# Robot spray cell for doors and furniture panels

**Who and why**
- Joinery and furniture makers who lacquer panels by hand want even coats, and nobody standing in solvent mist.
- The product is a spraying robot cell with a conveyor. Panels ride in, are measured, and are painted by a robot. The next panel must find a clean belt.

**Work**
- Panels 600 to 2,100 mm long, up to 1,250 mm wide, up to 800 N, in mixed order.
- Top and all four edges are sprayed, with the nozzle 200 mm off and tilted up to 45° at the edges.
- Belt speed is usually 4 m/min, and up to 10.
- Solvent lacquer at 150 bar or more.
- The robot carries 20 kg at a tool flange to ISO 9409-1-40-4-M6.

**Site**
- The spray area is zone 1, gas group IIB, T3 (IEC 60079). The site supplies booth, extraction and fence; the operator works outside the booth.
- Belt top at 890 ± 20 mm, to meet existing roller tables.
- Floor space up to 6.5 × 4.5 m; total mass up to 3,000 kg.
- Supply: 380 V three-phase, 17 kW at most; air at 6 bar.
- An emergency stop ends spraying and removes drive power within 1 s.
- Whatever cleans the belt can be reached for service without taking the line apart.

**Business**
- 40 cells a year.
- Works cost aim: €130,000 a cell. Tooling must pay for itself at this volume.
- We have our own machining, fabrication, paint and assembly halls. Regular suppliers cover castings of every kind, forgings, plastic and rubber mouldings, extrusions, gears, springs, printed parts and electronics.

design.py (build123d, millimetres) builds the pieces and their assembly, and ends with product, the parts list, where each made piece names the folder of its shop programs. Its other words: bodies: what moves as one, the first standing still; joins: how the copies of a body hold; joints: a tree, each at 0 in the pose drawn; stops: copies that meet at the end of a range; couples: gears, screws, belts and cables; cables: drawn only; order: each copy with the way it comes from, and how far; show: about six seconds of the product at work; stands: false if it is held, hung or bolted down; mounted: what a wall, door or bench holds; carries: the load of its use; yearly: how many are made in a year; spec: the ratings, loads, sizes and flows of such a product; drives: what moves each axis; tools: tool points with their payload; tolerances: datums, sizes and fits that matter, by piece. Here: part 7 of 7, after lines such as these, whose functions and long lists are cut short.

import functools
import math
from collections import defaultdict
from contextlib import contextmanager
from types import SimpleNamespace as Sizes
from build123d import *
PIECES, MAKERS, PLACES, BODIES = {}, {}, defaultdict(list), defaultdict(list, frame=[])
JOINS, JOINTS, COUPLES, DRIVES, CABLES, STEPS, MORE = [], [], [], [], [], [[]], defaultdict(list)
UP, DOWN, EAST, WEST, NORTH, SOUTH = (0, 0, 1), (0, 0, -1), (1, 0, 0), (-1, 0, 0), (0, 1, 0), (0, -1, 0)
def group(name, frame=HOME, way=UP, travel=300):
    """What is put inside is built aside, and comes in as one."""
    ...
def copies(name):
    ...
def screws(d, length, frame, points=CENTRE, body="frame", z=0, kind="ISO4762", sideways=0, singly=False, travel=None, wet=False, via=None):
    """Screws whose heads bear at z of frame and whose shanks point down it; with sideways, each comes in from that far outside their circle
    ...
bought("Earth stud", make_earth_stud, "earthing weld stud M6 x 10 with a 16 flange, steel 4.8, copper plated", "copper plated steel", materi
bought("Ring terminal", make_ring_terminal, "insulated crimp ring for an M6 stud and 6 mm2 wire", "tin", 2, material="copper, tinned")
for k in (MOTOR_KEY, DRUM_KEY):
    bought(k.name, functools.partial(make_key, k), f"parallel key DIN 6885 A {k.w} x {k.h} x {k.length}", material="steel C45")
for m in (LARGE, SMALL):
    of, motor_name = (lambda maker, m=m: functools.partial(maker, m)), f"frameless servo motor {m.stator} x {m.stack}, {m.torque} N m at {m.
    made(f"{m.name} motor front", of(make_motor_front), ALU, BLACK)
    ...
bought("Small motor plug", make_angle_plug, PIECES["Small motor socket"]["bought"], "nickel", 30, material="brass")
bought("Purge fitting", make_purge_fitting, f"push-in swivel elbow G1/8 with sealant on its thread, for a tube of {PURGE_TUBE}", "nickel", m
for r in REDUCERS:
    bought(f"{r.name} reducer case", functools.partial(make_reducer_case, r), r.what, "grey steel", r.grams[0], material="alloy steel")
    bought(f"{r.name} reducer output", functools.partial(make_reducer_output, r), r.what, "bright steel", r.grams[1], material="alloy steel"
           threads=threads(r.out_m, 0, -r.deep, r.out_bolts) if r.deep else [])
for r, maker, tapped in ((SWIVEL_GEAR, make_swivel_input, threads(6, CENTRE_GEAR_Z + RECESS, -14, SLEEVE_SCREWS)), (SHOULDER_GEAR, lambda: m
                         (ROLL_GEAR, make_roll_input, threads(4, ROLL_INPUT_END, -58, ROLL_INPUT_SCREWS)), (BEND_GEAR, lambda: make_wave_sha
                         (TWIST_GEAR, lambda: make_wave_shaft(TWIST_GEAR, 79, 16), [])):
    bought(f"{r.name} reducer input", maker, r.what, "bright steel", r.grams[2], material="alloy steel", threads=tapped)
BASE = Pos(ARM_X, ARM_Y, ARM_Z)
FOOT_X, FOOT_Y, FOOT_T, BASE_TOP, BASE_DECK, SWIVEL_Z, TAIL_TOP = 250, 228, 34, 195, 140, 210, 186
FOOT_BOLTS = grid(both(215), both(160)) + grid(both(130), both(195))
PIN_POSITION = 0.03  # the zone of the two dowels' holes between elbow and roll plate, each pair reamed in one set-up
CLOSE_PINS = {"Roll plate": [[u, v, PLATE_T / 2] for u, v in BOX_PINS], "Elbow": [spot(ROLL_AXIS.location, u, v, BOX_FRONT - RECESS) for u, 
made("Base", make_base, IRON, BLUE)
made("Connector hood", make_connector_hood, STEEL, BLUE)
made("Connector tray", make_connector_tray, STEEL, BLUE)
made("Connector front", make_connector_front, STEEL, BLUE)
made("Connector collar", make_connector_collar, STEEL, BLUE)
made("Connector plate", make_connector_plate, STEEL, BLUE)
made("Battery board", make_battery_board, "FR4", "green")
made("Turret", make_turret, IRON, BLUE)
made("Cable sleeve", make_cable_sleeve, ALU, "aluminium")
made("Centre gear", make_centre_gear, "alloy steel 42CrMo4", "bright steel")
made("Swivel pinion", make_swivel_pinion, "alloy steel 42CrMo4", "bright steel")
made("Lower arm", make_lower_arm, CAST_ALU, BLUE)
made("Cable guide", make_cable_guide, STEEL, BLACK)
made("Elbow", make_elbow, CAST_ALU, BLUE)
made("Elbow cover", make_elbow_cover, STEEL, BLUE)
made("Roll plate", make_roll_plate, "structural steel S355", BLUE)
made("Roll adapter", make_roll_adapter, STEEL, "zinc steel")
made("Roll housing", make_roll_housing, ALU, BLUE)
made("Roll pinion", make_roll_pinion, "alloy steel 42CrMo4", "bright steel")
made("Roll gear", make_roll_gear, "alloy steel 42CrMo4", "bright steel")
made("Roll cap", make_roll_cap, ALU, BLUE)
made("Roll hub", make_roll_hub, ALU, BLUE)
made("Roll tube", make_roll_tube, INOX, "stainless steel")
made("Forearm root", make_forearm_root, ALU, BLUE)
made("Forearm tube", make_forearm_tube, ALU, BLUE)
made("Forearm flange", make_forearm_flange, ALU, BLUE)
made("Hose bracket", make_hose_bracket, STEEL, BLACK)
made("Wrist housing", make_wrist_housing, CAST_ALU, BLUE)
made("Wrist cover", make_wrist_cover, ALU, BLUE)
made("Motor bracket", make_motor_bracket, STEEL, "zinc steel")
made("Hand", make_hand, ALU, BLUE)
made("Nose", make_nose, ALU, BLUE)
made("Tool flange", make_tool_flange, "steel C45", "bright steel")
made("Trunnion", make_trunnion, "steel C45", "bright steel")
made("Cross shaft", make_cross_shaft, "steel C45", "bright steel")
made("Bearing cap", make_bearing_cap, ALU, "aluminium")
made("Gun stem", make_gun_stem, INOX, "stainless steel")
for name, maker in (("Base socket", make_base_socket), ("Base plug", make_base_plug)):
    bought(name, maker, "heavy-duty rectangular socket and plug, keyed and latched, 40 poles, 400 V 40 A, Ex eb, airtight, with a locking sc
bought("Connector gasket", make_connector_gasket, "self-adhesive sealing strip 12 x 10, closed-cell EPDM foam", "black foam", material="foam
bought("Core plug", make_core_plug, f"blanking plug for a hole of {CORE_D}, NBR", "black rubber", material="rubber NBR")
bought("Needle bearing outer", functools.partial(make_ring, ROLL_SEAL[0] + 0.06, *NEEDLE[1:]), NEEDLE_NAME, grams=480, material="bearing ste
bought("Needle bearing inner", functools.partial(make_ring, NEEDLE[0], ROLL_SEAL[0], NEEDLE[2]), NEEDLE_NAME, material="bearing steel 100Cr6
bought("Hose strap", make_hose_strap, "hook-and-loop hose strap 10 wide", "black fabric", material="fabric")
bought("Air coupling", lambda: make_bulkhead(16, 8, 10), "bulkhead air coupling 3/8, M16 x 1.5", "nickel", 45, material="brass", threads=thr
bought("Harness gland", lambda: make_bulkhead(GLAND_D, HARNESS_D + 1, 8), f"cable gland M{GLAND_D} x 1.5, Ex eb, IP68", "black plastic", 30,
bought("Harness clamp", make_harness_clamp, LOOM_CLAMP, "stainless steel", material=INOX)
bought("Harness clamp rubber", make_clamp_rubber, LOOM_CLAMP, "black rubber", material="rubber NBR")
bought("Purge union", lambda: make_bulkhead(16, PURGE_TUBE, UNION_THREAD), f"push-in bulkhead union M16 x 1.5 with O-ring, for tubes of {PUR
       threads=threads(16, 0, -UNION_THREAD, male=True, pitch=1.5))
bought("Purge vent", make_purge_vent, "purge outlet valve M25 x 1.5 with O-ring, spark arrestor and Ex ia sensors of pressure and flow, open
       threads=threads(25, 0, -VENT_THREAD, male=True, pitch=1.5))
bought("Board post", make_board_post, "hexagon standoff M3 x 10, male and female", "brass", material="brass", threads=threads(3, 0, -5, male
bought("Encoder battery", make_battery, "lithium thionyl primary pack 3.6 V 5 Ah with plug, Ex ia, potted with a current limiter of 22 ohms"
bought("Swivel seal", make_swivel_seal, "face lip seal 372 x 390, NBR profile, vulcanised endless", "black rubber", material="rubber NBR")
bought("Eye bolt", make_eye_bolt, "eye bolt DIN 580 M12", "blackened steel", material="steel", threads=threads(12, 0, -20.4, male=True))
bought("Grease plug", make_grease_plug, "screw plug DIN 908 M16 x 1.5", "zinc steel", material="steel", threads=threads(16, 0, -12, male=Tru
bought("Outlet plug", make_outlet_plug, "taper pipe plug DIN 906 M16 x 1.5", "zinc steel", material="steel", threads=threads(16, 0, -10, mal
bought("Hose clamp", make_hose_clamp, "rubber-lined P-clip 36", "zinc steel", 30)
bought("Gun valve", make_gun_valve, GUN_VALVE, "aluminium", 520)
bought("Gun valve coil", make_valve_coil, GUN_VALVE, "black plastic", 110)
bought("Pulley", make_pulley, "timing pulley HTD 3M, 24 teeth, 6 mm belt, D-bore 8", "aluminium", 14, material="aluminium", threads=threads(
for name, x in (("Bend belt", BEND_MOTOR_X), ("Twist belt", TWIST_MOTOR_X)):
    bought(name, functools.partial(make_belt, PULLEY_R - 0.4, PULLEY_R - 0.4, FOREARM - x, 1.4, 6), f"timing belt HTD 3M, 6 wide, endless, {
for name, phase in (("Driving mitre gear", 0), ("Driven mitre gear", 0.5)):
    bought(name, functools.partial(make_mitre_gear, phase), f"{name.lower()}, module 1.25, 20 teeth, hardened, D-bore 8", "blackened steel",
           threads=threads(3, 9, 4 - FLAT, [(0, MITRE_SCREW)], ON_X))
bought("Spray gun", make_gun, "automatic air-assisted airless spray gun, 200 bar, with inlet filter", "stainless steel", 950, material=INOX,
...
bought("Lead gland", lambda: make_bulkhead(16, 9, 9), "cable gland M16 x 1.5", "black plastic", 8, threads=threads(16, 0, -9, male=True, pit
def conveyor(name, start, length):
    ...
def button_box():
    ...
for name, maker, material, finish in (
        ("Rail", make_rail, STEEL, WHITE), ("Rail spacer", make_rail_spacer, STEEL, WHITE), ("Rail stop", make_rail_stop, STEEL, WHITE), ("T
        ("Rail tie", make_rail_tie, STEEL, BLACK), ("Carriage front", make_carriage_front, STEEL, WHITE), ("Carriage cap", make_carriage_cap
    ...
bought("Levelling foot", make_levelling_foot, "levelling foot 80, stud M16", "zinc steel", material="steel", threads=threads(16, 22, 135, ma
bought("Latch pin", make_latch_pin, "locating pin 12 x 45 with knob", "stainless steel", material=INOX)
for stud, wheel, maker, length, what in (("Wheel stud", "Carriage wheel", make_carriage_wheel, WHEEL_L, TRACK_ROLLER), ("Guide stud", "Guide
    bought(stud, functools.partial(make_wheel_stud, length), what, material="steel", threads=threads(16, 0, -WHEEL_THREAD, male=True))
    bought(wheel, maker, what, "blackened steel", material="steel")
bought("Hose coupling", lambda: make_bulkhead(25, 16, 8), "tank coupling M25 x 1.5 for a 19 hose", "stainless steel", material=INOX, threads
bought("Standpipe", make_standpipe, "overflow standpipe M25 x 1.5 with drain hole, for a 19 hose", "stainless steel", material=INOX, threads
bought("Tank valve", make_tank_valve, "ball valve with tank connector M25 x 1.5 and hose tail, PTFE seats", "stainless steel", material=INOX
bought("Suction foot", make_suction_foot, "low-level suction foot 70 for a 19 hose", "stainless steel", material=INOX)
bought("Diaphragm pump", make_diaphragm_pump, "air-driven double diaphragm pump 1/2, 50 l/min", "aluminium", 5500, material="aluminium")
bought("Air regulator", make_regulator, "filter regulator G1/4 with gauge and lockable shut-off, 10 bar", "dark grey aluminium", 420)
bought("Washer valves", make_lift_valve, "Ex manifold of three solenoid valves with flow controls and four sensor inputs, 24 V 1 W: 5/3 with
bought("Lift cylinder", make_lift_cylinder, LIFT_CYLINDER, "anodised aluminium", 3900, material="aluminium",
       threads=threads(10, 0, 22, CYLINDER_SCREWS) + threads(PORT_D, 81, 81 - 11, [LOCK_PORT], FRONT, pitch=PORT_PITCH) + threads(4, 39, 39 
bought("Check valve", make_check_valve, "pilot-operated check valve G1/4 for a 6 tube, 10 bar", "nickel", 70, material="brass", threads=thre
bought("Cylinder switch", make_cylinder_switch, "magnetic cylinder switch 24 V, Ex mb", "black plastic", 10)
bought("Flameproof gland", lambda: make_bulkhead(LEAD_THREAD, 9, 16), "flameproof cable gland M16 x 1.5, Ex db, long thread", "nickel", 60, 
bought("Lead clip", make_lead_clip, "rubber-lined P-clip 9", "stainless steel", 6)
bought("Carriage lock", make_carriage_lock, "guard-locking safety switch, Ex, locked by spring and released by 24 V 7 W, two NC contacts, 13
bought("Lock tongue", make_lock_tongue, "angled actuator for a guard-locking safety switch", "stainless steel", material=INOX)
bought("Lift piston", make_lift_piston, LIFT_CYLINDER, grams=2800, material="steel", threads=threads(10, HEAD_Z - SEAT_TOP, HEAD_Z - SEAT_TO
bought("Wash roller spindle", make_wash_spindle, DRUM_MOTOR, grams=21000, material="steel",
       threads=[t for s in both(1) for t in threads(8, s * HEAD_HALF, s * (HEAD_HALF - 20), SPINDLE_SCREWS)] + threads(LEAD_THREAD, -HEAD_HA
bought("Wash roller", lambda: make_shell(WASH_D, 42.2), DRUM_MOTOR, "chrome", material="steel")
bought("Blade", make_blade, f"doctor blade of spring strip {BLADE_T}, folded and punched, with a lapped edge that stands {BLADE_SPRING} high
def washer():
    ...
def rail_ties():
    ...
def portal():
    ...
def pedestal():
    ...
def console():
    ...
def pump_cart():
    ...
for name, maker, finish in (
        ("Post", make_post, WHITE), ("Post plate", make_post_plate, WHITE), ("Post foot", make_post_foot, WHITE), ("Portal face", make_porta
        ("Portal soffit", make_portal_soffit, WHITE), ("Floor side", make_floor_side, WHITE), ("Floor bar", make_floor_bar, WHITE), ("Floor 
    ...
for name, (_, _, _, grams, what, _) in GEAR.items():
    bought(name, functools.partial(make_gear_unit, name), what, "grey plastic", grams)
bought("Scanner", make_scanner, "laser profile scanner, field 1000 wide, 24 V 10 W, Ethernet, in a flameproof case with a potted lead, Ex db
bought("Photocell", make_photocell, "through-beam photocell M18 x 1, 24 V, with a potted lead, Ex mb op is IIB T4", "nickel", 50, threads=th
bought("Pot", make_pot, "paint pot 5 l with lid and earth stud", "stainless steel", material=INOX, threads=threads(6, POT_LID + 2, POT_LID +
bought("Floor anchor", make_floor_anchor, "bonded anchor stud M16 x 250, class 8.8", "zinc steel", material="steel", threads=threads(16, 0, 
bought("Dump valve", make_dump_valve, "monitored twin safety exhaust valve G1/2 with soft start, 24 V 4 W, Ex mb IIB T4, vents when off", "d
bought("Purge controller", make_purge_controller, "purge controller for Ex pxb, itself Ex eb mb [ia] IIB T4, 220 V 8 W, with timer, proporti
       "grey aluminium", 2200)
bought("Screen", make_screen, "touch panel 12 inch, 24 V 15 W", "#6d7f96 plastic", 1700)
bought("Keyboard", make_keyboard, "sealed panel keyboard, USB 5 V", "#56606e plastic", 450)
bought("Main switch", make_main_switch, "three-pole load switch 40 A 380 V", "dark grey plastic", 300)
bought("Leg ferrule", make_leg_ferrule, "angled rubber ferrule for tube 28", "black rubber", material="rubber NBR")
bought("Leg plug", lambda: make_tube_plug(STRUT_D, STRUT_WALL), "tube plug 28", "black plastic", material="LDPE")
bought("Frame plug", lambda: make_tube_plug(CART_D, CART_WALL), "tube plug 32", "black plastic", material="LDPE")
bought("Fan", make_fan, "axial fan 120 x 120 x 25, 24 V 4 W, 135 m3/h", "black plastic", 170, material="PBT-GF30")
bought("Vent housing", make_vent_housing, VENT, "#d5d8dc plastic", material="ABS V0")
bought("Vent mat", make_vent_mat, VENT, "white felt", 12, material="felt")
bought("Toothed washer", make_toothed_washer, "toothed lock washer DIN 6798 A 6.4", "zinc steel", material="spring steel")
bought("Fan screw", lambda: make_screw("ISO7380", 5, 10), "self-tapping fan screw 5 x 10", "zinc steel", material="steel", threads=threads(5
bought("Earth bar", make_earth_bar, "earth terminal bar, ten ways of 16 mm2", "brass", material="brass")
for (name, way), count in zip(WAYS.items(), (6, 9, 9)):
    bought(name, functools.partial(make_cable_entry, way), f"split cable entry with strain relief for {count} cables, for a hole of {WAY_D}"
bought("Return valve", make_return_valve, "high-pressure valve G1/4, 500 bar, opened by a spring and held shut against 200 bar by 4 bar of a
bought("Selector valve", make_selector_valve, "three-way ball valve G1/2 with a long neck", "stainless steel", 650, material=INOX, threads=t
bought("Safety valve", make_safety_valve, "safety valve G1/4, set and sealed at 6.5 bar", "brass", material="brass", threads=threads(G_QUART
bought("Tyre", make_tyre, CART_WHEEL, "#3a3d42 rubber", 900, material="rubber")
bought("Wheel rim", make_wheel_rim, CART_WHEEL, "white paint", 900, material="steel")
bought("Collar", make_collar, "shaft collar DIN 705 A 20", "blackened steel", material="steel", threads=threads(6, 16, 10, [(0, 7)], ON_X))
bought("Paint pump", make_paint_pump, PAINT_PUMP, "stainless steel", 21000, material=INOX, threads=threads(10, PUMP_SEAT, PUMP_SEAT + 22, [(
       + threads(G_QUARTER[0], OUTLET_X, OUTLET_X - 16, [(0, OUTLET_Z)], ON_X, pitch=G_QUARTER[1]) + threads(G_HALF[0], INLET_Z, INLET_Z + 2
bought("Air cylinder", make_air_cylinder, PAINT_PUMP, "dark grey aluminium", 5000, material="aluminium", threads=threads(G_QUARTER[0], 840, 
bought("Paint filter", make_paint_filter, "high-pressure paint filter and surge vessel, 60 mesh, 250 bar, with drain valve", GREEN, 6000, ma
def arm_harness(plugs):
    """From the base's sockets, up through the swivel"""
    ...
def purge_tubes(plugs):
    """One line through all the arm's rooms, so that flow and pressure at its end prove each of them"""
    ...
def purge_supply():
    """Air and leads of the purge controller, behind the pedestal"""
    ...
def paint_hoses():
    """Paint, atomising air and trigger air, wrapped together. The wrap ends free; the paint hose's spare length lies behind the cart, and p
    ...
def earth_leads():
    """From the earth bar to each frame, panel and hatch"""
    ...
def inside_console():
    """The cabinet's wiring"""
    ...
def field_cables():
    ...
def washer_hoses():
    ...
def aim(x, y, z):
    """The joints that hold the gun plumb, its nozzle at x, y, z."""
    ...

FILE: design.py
def spray_show():
    passes = [(x, y, 1100) for k, x in enumerate((500, 950, 1400)) for y in (1000, 1500, 2000, 2500)[::-1 if k % 2 else 1]]
    poses = [aim(*point) for point in passes] + [aim(1500, 2300, 1150) | {"roll": 40, "twist": 150}, aim(500, 2300, 1150) | {"roll": 40, "twist": 0}, aim(400, 1000, 1150) | {"roll": -35, "twist": -215}]
    seconds, moves, clock = [0.3] * len(passes) + [0.5, 0.7, 1.2], [], 0
    for pose, took in zip(poses, seconds):
        clock += took
        belts = {"spray drum": round(55 * clock), "infeed drum": round(55 * clock), "wash roller": round(120 * clock)}  # 4 m/min
        moves.append({"move": pose | belts, "seconds": took, "steady": True})
    return moves


# ================================================================ the cell, in the order of its assembly
washer()
with group("spray conveyor", travel=900):
    conveyor("Spray", 0, SPRAY_L)
    button_box()
rail_ties()
with group("infeed", way=NORTH):
    conveyor("Infeed", INFEED_Y, INFEED_L)
portal()
pedestal()
with group("arm", travel=200):
    PLUGS = assemble_arm()
screws(20, 55, BASE, FOOT_BOLTS, z=FOOT_T, singly=True)
console()
pump_cart()
arm_harness(PLUGS)
purge_tubes(PLUGS)
purge_supply()
paint_hoses()
inside_console()
field_cables()
earth_leads()
washer_hoses()

if __name__ == "__main__":
    assembly = Compound(children=[
        *copies("Rail"),  # Rail
        *copies("Rail spacer"),  # Rail spacer
        *copies("Weld boss M8"),  # Weld boss M8
        *copies("Rail stop"),  # Rail stop
        *copies("Levelling foot"),  # Levelling foot
        *copies("Nut M16"),  # Nut M16
        *copies("Carriage front"),  # Carriage front
        *copies("Carriage cap"),  # Carriage cap
        *copies("Latch tab"),  # Latch tab
        *copies("Carriage side"),  # Carriage side
        *copies("Weld boss M16"),  # Weld boss M16
        *copies("Earth stud"),  # Earth stud
        *copies("Ring terminal"),  # Ring terminal
        *copies("Nut M6"),  # Nut M6
        *copies("Cylinder seat"),  # Cylinder seat
        *copies("Tank shell"),  # Tank shell
        *copies("Tank side"),  # Tank side
        *copies("Tank valve"),  # Tank valve
        *copies("Lock nut M25"),  # Lock nut M25
        *copies("Tank lid"),  # Tank lid
        *copies("Grommet 25"),  # Grommet 25
        *copies("Wheel stud"),  # Wheel stud
        *copies("Carriage wheel"),  # Carriage wheel
        *copies("Guide stud"),  # Guide stud
        *copies("Guide wheel"),  # Guide wheel
        *copies("Lift cylinder"),  # Lift cylinder
        *copies("Lift piston"),  # Lift piston
        *copies("Cap screw M10x35"),  # Cap screw M10x35
        *copies("Check valve"),  # Check valve
        *copies("Cylinder switch"),  # Cylinder switch
        *copies("Cap screw M4x12"),  # Cap screw M4x12
        *copies("Lock tongue"),  # Lock tongue
        *copies("Cap screw M5x10"),  # Cap screw M5x10
        *copies("Head cheek"),  # Head cheek
        *copies("Cap screw M10x20"),  # Cap screw M10x20
        *copies("Gutter"),  # Gutter
        *copies("Gutter end"),  # Gutter end
        *copies("Cap screw A2 M6x8"),  # Cap screw A2 M6x8
        *copies("Wash pan"),  # Wash pan
        *copies("Pan end"),  # Pan end
        *copies("Hose coupling"),  # Hose coupling
        *copies("Standpipe"),  # Standpipe
        *copies("Blade bar"),  # Blade bar
        *copies("Blade"),  # Blade
        *copies("Blade clamp"),  # Blade clamp
        *copies("Cap screw A2 M6x20"),  # Cap screw A2 M6x20
        *copies("Wash roller spindle"),  # Wash roller spindle
        *copies("Wash roller"),  # Wash roller
        *copies("Cap screw A2 M8x20"),  # Cap screw A2 M8x20
        *copies("Flameproof gland"),  # Flameproof gland
        *copies("Lead clip"),  # Lead clip
        *copies("Cap screw A2 M5x8"),  # Cap screw A2 M5x8
        *copies("Drip tray"),  # Drip tray
        *copies("Tray side"),  # Tray side
        *copies("Suction foot"),  # Suction foot
        *copies("Cap screw A2 M8x12"),  # Cap screw A2 M8x12
        *copies("Pump shelf"),  # Pump shelf
        *copies("Cap screw M8x16"),  # Cap screw M8x16
        *copies("Diaphragm pump"),  # Diaphragm pump
        *copies("Bolt M8x20"),  # Bolt M8x20
        *copies("Nut M8"),  # Nut M8
        *copies("Valve post"),  # Valve post
        *copies("Air regulator"),  # Air regulator
        *copies("Cap screw M6x10"),  # Cap screw M6x10
        *copies("Washer valves"),  # Washer valves
        *copies("Cap screw M6x12"),  # Cap screw M6x12
        *copies("Carriage lock"),  # Carriage lock
        *copies("Cap screw M5x50"),  # Cap screw M5x50
        *copies("Pull stop"),  # Pull stop
        *copies("Cap screw M8x20"),  # Cap screw M8x20
        *copies("Latch pin"),  # Latch pin
        *copies("Leg"),  # Leg
        *copies("Upper bar"),  # Upper bar
        *copies("Lower bar"),  # Lower bar
        *copies("Clinch nut M6"),  # Clinch nut M6
        *copies("Leg cap"),  # Leg cap
        *copies("Motor shelf"),  # Motor shelf
        *copies("Nip guard"),  # Nip guard
        *copies("Button screw M5x10"),  # Button screw M5x10
        *copies("Spray beam"),  # Spray beam
        *copies("Shoe"),  # Shoe
        *copies("Sole"),  # Sole
        *copies("Weld nut"),  # Weld nut
        *copies("Washer M10"),  # Washer M10
        *copies("Drum shaft"),  # Drum shaft
        *copies("Drum disc"),  # Drum disc
        *copies("Drum tube"),  # Drum tube
        *copies("Drum lagging"),  # Drum lagging
        *copies("Drum key"),  # Drum key
        *copies("Drum sprocket"),  # Drum sprocket
        *copies("Set screw M6x10"),  # Set screw M6x10
        *copies("Belt encoder"),  # Belt encoder
        *copies("Belt encoder hub"),  # Belt encoder hub
        *copies("Set screw M6x8"),  # Set screw M6x8
        *copies("Flange unit"),  # Flange unit
        *copies("Flange unit ring"),  # Flange unit ring
        *copies("Washer M12"),  # Washer M12
        *copies("Bolt M12x35"),  # Bolt M12x35
        *copies("Cap screw M6x80"),  # Cap screw M6x80
        *copies("Take-up"),  # Take-up
        *copies("Take-up ring"),  # Take-up ring
        *copies("Sunk screw M10x25"),  # Sunk screw M10x25
        *copies("Bed pan"),  # Bed pan
        *copies("Backing end"),  # Backing end
        *copies("Backing bar"),  # Backing bar
        *copies("Spray belt"),  # Spray belt
        *copies("Skirt"),  # Skirt
        *copies("Roller hanger"),  # Roller hanger
        *copies("Spray edge cover"),  # Spray edge cover
        *copies("Beam end"),  # Beam end
        *copies("Cap screw M6x16"),  # Cap screw M6x16
        *copies("Return spindle"),  # Return spindle
        *copies("Return roller"),  # Return roller
        *copies("Bolt M10x20"),  # Bolt M10x20
        *copies("Bolt M12x90"),  # Bolt M12x90
        *copies("Nut M12"),  # Nut M12
        *copies("Motor plate"),  # Motor plate
        *copies("Gearmotor"),  # Gearmotor
        *copies("Gearmotor shaft"),  # Gearmotor shaft
        *copies("Bolt M10x25"),  # Bolt M10x25
        *copies("Motor sprocket"),  # Motor sprocket
        *copies("Chain"),  # Chain
        *copies("Guard plate"),  # Guard plate
        *copies("Guard back"),  # Guard back
        *copies("Chain guard"),  # Chain guard
        *copies("Button box"),  # Button box
        *copies("Clinch nut M4"),  # Clinch nut M4
        *copies("Lead gland"),  # Lead gland
        *copies("Lock nut M16"),  # Lock nut M16
        *copies("Button cover"),  # Button cover
        *copies("Push button"),  # Push button
        *copies("Lock nut M22"),  # Lock nut M22
        *copies("Stop button"),  # Stop button
        *copies("Cap screw M4x8"),  # Cap screw M4x8
        *copies("Tie bracket"),  # Tie bracket
        *copies("Rail tie"),  # Rail tie
        *copies("Infeed beam"),  # Infeed beam
        *copies("Infeed belt"),  # Infeed belt
        *copies("Infeed edge cover"),  # Infeed edge cover
        *copies("Portal face"),  # Portal face
        *copies("Portal roof"),  # Portal roof
        *copies("Portal soffit"),  # Portal soffit
        *copies("Clinch nut M5"),  # Clinch nut M5
        *copies("Post"),  # Post
        *copies("Post plate"),  # Post plate
        *copies("Post foot"),  # Post foot
        *copies("Grommet 35"),  # Grommet 35
        *copies("Photocell"),  # Photocell
        *copies("Scanner"),  # Scanner
        *copies("Floor pad"),  # Floor pad
        *copies("Floor anchor"),  # Floor anchor
        *copies("Floor side"),  # Floor side
        *copies("Floor bar"),  # Floor bar
        *copies("Floor cap"),  # Floor cap
        *copies("Floor lug"),  # Floor lug
        *copies("Lug gusset"),  # Lug gusset
        *copies("Pedestal foot"),  # Pedestal foot
        *copies("Column"),  # Column
        *copies("Pedestal top"),  # Pedestal top
        *copies("Pot stand"),  # Pot stand
        *copies("Pot stand side"),  # Pot stand side
        *copies("Dowel 12x40"),  # Dowel 12x40
        *copies("Bolt M16x120"),  # Bolt M16x120
        *copies("Washer M16"),  # Washer M16
        *copies("Pot"),  # Pot
        *copies("Dump valve"),  # Dump valve
        *copies("Base"),  # Base
        *copies("Connector tray"),  # Connector tray
        *copies("Connector hood"),  # Connector hood
        *copies("Connector front"),  # Connector front
        *copies("Connector gasket"),  # Connector gasket
        *copies("Cap screw M5x12"),  # Cap screw M5x12
        *copies("Connector plate"),  # Connector plate
        *copies("Base socket"),  # Base socket
        *copies("Base plug"),  # Base plug
        *copies("Cap screw M4x10"),  # Cap screw M4x10
        *copies("Air coupling"),  # Air coupling
        *copies("Board post"),  # Board post
        *copies("Battery board"),  # Battery board
        *copies("Cap screw M3x6"),  # Cap screw M3x6
        *copies("Encoder battery"),  # Encoder battery
        *copies("Cap screw M4x6"),  # Cap screw M4x6
        *copies("Swivel reducer case"),  # Swivel reducer case
        *copies("Swivel reducer output"),  # Swivel reducer output
        *copies("Swivel reducer input"),  # Swivel reducer input
        *copies("Cap screw M12x45"),  # Cap screw M12x45
        *copies("Shaft seal 65x80x8"),  # Shaft seal 65x80x8
        *copies("Centre gear"),  # Centre gear
        *copies("Cap screw M6x25"),  # Cap screw M6x25
        *copies("Swivel seal"),  # Swivel seal
        *copies("Turret"),  # Turret
        *copies("Cable sleeve"),  # Cable sleeve
        *copies("Cap screw M12x120"),  # Cap screw M12x120
        *copies("Grease plug"),  # Grease plug
        *copies("Cap screw M12x16"),  # Cap screw M12x16
        *copies("Eye bolt"),  # Eye bolt
        *copies("Large motor front"),  # Large motor front
        *copies("Shaft seal 25x40x7"),  # Shaft seal 25x40x7
        *copies("Large motor shaft"),  # Large motor shaft
        *copies("Bearing 6205 outer"),  # Bearing 6205 outer
        *copies("Bearing 6205 inner"),  # Bearing 6205 inner
        *copies("Large motor housing"),  # Large motor housing
        *copies("Large stator"),  # Large stator
        *copies("Large rotor"),  # Large rotor
        *copies("Large wave washer"),  # Large wave washer
        *copies("Large motor rear"),  # Large motor rear
        *copies("Large lead sleeve"),  # Large lead sleeve
        *copies("Large brake hub"),  # Large brake hub
        *copies("Large brake"),  # Large brake
        *copies("Large brake disc"),  # Large brake disc
        *copies("Cap screw M6x60"),  # Cap screw M6x60
        *copies("Large encoder"),  # Large encoder
        *copies("Large encoder disc"),  # Large encoder disc
        *copies("Cap screw M3x25"),  # Cap screw M3x25
        *copies("Large motor cap"),  # Large motor cap
        *copies("Cap screw M5x140"),  # Cap screw M5x140
        *copies("Large motor socket"),  # Large motor socket
        *copies("Key"),  # Key
        *copies("Swivel pinion"),  # Swivel pinion
        *copies("Cap screw M8x30"),  # Cap screw M8x30
        *copies("Shoulder reducer case"),  # Shoulder reducer case
        *copies("Shoulder reducer output"),  # Shoulder reducer output
        *copies("Shoulder reducer input"),  # Shoulder reducer input
        *copies("Cap screw M8x35"),  # Cap screw M8x35
        *copies("Dowel 10x24"),  # Dowel 10x24
        *copies("Lower arm"),  # Lower arm
        *copies("Core plug"),  # Core plug
        *copies("Cap screw M12x55"),  # Cap screw M12x55
        *copies("Elbow"),  # Elbow
        *copies("Elbow reducer case"),  # Elbow reducer case
        *copies("Elbow reducer output"),  # Elbow reducer output
        *copies("Elbow reducer input"),  # Elbow reducer input
        *copies("Cap screw M12x65"),  # Cap screw M12x65
        *copies("Outlet plug"),  # Outlet plug
        *copies("Dowel 8x24"),  # Dowel 8x24
        *copies("Roll plate"),  # Roll plate
        *copies("Shaft seal 25x35x5"),  # Shaft seal 25x35x5
        *copies("Dowel 6x20"),  # Dowel 6x20
        *copies("Roll housing"),  # Roll housing
        *copies("Roll reducer case"),  # Roll reducer case
        *copies("Roll reducer output"),  # Roll reducer output
        *copies("Roll reducer input"),  # Roll reducer input
        *copies("Roll gear"),  # Roll gear
        *copies("Cap screw M4x50"),  # Cap screw M4x50
        *copies("Dowel 5x16"),  # Dowel 5x16
        *copies("Roll cap"),  # Roll cap
        *copies("Needle bearing outer"),  # Needle bearing outer
        *copies("Shaft seal 100x120x12"),  # Shaft seal 100x120x12
        *copies("Roll hub"),  # Roll hub
        *copies("Needle bearing inner"),  # Needle bearing inner
        *copies("Roll tube"),  # Roll tube
        *copies("Cap screw M5x60"),  # Cap screw M5x60
        *copies("Cap screw M10x40"),  # Cap screw M10x40
        *copies("Small motor front"),  # Small motor front
        *copies("Shaft seal 10x18x4"),  # Shaft seal 10x18x4
        *copies("Small motor shaft"),  # Small motor shaft
        *copies("Bearing 6900 outer"),  # Bearing 6900 outer
        *copies("Bearing 6900 inner"),  # Bearing 6900 inner
        *copies("Small motor housing"),  # Small motor housing
        *copies("Small stator"),  # Small stator
        *copies("Small rotor"),  # Small rotor
        *copies("Small wave washer"),  # Small wave washer
        *copies("Small motor rear"),  # Small motor rear
        *copies("Small lead sleeve"),  # Small lead sleeve
        *copies("Small brake hub"),  # Small brake hub
        *copies("Small brake"),  # Small brake
        *copies("Small brake disc"),  # Small brake disc
        *copies("Cap screw M3x30"),  # Cap screw M3x30
        *copies("Small encoder"),  # Small encoder
        *copies("Small encoder disc"),  # Small encoder disc
        *copies("Cap screw M3x16"),  # Cap screw M3x16
        *copies("Small motor cap"),  # Small motor cap
        *copies("Cap screw M3x50"),  # Cap screw M3x50
        *copies("Small motor socket"),  # Small motor socket
        *copies("Small motor plug"),  # Small motor plug
        *copies("Roll adapter"),  # Roll adapter
        *copies("Sunk screw M4x10"),  # Sunk screw M4x10
        *copies("Roll pinion"),  # Roll pinion
        *copies("Set screw M3x6"),  # Set screw M3x6
        *copies("Elbow cover"),  # Elbow cover
        *copies("Harness gland"),  # Harness gland
        *copies("Lock nut M32"),  # Lock nut M32
        *copies("Forearm root"),  # Forearm root
        *copies("Forearm tube"),  # Forearm tube
        *copies("Forearm flange"),  # Forearm flange
        *copies("Wrist housing"),  # Wrist housing
        *copies("Hand"),  # Hand
        *copies("Bend reducer case"),  # Bend reducer case
        *copies("Bend reducer output"),  # Bend reducer output
        *copies("Bend reducer input"),  # Bend reducer input
        *copies("Cap screw M4x16"),  # Cap screw M4x16
        *copies("Twist reducer case"),  # Twist reducer case
        *copies("Twist reducer output"),  # Twist reducer output
        *copies("Twist reducer input"),  # Twist reducer input
        *copies("Driven mitre gear"),  # Driven mitre gear
        *copies("Set screw M3x5"),  # Set screw M3x5
        *copies("Nose"),  # Nose
        *copies("Shaft seal 50x60x7"),  # Shaft seal 50x60x7
        *copies("Dowel 4x10"),  # Dowel 4x10
        *copies("Tool flange"),  # Tool flange
        *copies("Cap screw M5x16"),  # Cap screw M5x16
        *copies("Trunnion"),  # Trunnion
        *copies("Bearing 688 outer"),  # Bearing 688 outer
        *copies("Bearing 688 inner"),  # Bearing 688 inner
        *copies("Cross shaft"),  # Cross shaft
        *copies("Driving mitre gear"),  # Driving mitre gear
        *copies("Cap screw M3x12"),  # Cap screw M3x12
        *copies("Bearing 6805 outer"),  # Bearing 6805 outer
        *copies("Bearing 6805 inner"),  # Bearing 6805 inner
        *copies("Bearing cap"),  # Bearing cap
        *copies("Shaft seal 28x37x4"),  # Shaft seal 28x37x4
        *copies("Pulley"),  # Pulley
        *copies("Motor bracket"),  # Motor bracket
        *copies("Bend belt"),  # Bend belt
        *copies("Twist belt"),  # Twist belt
        *copies("Wrist cover"),  # Wrist cover
        *copies("Cap screw M4x20"),  # Cap screw M4x20
        *copies("Cap screw M6x30"),  # Cap screw M6x30
        *copies("Hose strap"),  # Hose strap
        *copies("Gun stem"),  # Gun stem
        *copies("Dowel 6x12"),  # Dowel 6x12
        *copies("Cap screw M6x20"),  # Cap screw M6x20
        *copies("Spray gun"),  # Spray gun
        *copies("Set screw M6x16"),  # Set screw M6x16
        *copies("Cable guide"),  # Cable guide
        *copies("Hose clamp"),  # Hose clamp
        *copies("Nut M5"),  # Nut M5
        *copies("Gun valve"),  # Gun valve
        *copies("Gun valve coil"),  # Gun valve coil
        *copies("Hose bracket"),  # Hose bracket
        *copies("Cap screw M20x55"),  # Cap screw M20x55
        *copies("Cabinet deck"),  # Cabinet deck
        *copies("Cabinet side"),  # Cabinet side
        *copies("Gear plate"),  # Gear plate
        *copies("Desk shell"),  # Desk shell
        *copies("Desk back"),  # Desk back
        *copies("Desk side"),  # Desk side
        *copies("Arm entry"),  # Arm entry
        *copies("Grommet 70"),  # Grommet 70
        *copies("Field entry"),  # Field entry
        *copies("Mains entry"),  # Mains entry
        *copies("Fan"),  # Fan
        *copies("Fan screw"),  # Fan screw
        *copies("Vent housing"),  # Vent housing
        *copies("Vent mat"),  # Vent mat
        *copies("Button screw M4x30"),  # Button screw M4x30
        *copies("Earth bar"),  # Earth bar
        *copies("Toothed washer"),  # Toothed washer
        *copies("Servo unit"),  # Servo unit
        *copies("Inverter"),  # Inverter
        *copies("Line computer"),  # Line computer
        *copies("Breaker"),  # Breaker
        *copies("Power supply"),  # Power supply
        *copies("Contactor"),  # Contactor
        *copies("Motor breaker"),  # Motor breaker
        *copies("Control breaker"),  # Control breaker
        *copies("Red button"),  # Red button
        *copies("Screen"),  # Screen
        *copies("Button screw M4x10"),  # Button screw M4x10
        *copies("Keyboard"),  # Keyboard
        *copies("Main switch"),  # Main switch
        *copies("Desk hatch"),  # Desk hatch
        *copies("Button screw M4x8"),  # Button screw M4x8
        *copies("Cabinet panel"),  # Cabinet panel
        *copies("Cart frame"),  # Cart frame
        *copies("Axle"),  # Axle
        *copies("Cart leg"),  # Cart leg
        *copies("Cart plate"),  # Cart plate
        *copies("Pump bracket"),  # Pump bracket
        *copies("Leg plug"),  # Leg plug
        *copies("Frame plug"),  # Frame plug
        *copies("Leg ferrule"),  # Leg ferrule
        *copies("Collar"),  # Collar
        *copies("Wheel rim"),  # Wheel rim
        *copies("Tyre"),  # Tyre
        *copies("Paint filter"),  # Paint filter
        *copies("Paint pump"),  # Paint pump
        *copies("Air cylinder"),  # Air cylinder
        *copies("Cap screw M10x25"),  # Cap screw M10x25
        *copies("Return valve"),  # Return valve
        *copies("Selector valve"),  # Selector valve
        *copies("Safety valve"),  # Safety valve
        *copies("Harness stay"),  # Harness stay
        *copies("Harness clamp"),  # Harness clamp
        *copies("Harness clamp rubber"),  # Harness clamp rubber
        *copies("Connector collar"),  # Connector collar
        *copies("Purge controller"),  # Purge controller
        *copies("Purge union"),  # Purge union
        *copies("Purge fitting"),  # Purge fitting
        *copies("Purge vent"),  # Purge vent
    ])

product = {
    "name": "Robot spray cell",
    "yearly": 40,

    "pieces": {name: PIECES[name] for name in PLACES},
    "bodies": BODIES, "joins": JOINS, "joints": JOINTS, "couples": COUPLES, "drives": DRIVES, "stops": MORE["stops"], "tools": MORE["tools"], "order": STEPS[0],
    # 380 V three-phase, 32 A: mains lead, main switch, breaker C32 with residual current trip, then in 6 mm2 the control breaker and the twin contactor.
    #   The control breaker (C6, 220 V) feeds the 24 V supply (1.2 A), the purge controller and, through two of its contacts, the servo unit's control supply (1.5 A), in 1.5 mm2; a stop leaves all on.
    #   The contactor feeds the servo unit's drives (15 kVA, 23 A, 6 mm2; set to draw 13.5 kW at most) and three motor breakers (6.3 A), each with its inverter in 1.5 mm2
    #   (2.2 A each: spray belt, infeed belt, wash roller, a cable each, which also brings the motor's thermistors back).
    #   The six servo drives reach their motors through the two base plugs: swivel, shoulder and elbow by a hybrid cable each, roll, bend and twist by the
    #   shared harness that splits in the elbow. Large motors: 1.1 N m an ampere, 16.4 A, 40 A peak, 337 V at the shoulder's 5070 rpm; small ones: 0.9 A, 2.7 A peak.
    # 24 V, 6 A, from the servo unit: the six brakes (large 1.2 A, small 0.3 A) in their motors' cables, and the gun valve (0.13 A) in the harness.
    # 5 V, 1.5 A, from the servo unit: the six encoders, in their motors' cables, and the battery board. The board feeds the back-up cores of both base sockets:
    #   from this 5 V while the cell is on, from its 3.6 V cell when it is off. The encoders report a low cell. This back-up alone is live in an unpurged arm, and is intrinsically safe.
    # 24 V, 10 A, from the power supply: safety relay and contactor coils (0.6 A), line computer, screen, keyboard and two fans.
    #   Safety relay: both stop buttons (desk, button box), the gate switch of the site's fence, the carriage's lock and the airflow switch of the site's
    #   extraction come in. An open gate is a stop. A stop drops the dump valve (0.17 A) at once and has the drives brake on their ramps; 0.5 s later the
    #   relay takes torque off from the servo unit and each inverter, and drops the contactor, and the brakes fall in.
    #   Pumps and gun are vented; the check valves hold the washer's head where it is. The computer resets the relay.
    #   Without extraction, the dump valve and the wash roller stay off. With the carriage unlocked, the wash roller and the washer's valves stay off; the lock
    #   (0.3 A) is released only while both cylinders' switches say that the head is down, and the spray belt runs only with the head at an end.
    #   Line computer, a cable each: servo unit, three inverters (run, speed, fault), two scanners, two belt encoders, the washer's valves with the four cylinder switches,
    #   and the push buttons of desk and button box.
    # Earth: from the mains lead to the bar on the gear plate, and from there to both panels, both hatches, both conveyors, washer, portal and pedestal, and on to
    #   the washer's head, the cart and both pots; each motor has its own core, and the paint hose earths the gun. The button box holds 24 V only.
    # Air, 6 bar: works supply, pedestal regulator, dump valve; from there the cart's regulator and the pump with its safety valve, the paint's return valve (held shut by it), the arm's gun valve
    #   (trigger, atomising), and the washer's valves. Each lift cylinder fills through a check valve in its lower port, which only the lowering line opens.
    # Purge air: works supply, ahead of the dump valve; its own filter regulator, purge controller, and then in one line wrist, forearm, elbow box, elbow motor, shoulder motor,
    #   swivel motor, connector box and vent. The vent's sensors report to the controller by a cable of their own. Its contacts shut once 30 l/min have left the vent for 10 minutes,
    #   and open under 1.5 mbar: two switch the servo unit's control supply, and with it brakes and encoders; two lie in the twin contactor's coils and are a stop as well.
    #   All other electrics at the belts and the pedestal are Ex types. The console is not: it stands outside the wall of the site's booth.
    # Paint: pot, selector, pump (to 180 bar), filter, gun; the return valve lets it back to the pot whenever the dump valve vents, or by hand.
    # Scraped paint: first blade, gutter, tray, pump, paint tank. Solvent: its own tank, second pump, wash pan, standpipe, and back to that tank.
    "cables": CABLES,
    "stands": False, "mounted": MORE["mounted"],  # the pedestal is bolted down on four pads
    "show": spray_show(),
    "tolerances": {name: {"features": [{"at": at, "position": PIN_POSITION} for at in pins]} for name, pins in CLOSE_PINS.items()},
    "carries": [{"on": ["Bed pan-3", "Bed pan-4", "Bed pan-5"], "newtons": 800}],  # a solid door
    "spec": {"grams": 2300000, "volts": 380, "watts": 17000, "mates": [["Tool flange-1", "PCD 40"]]},
}
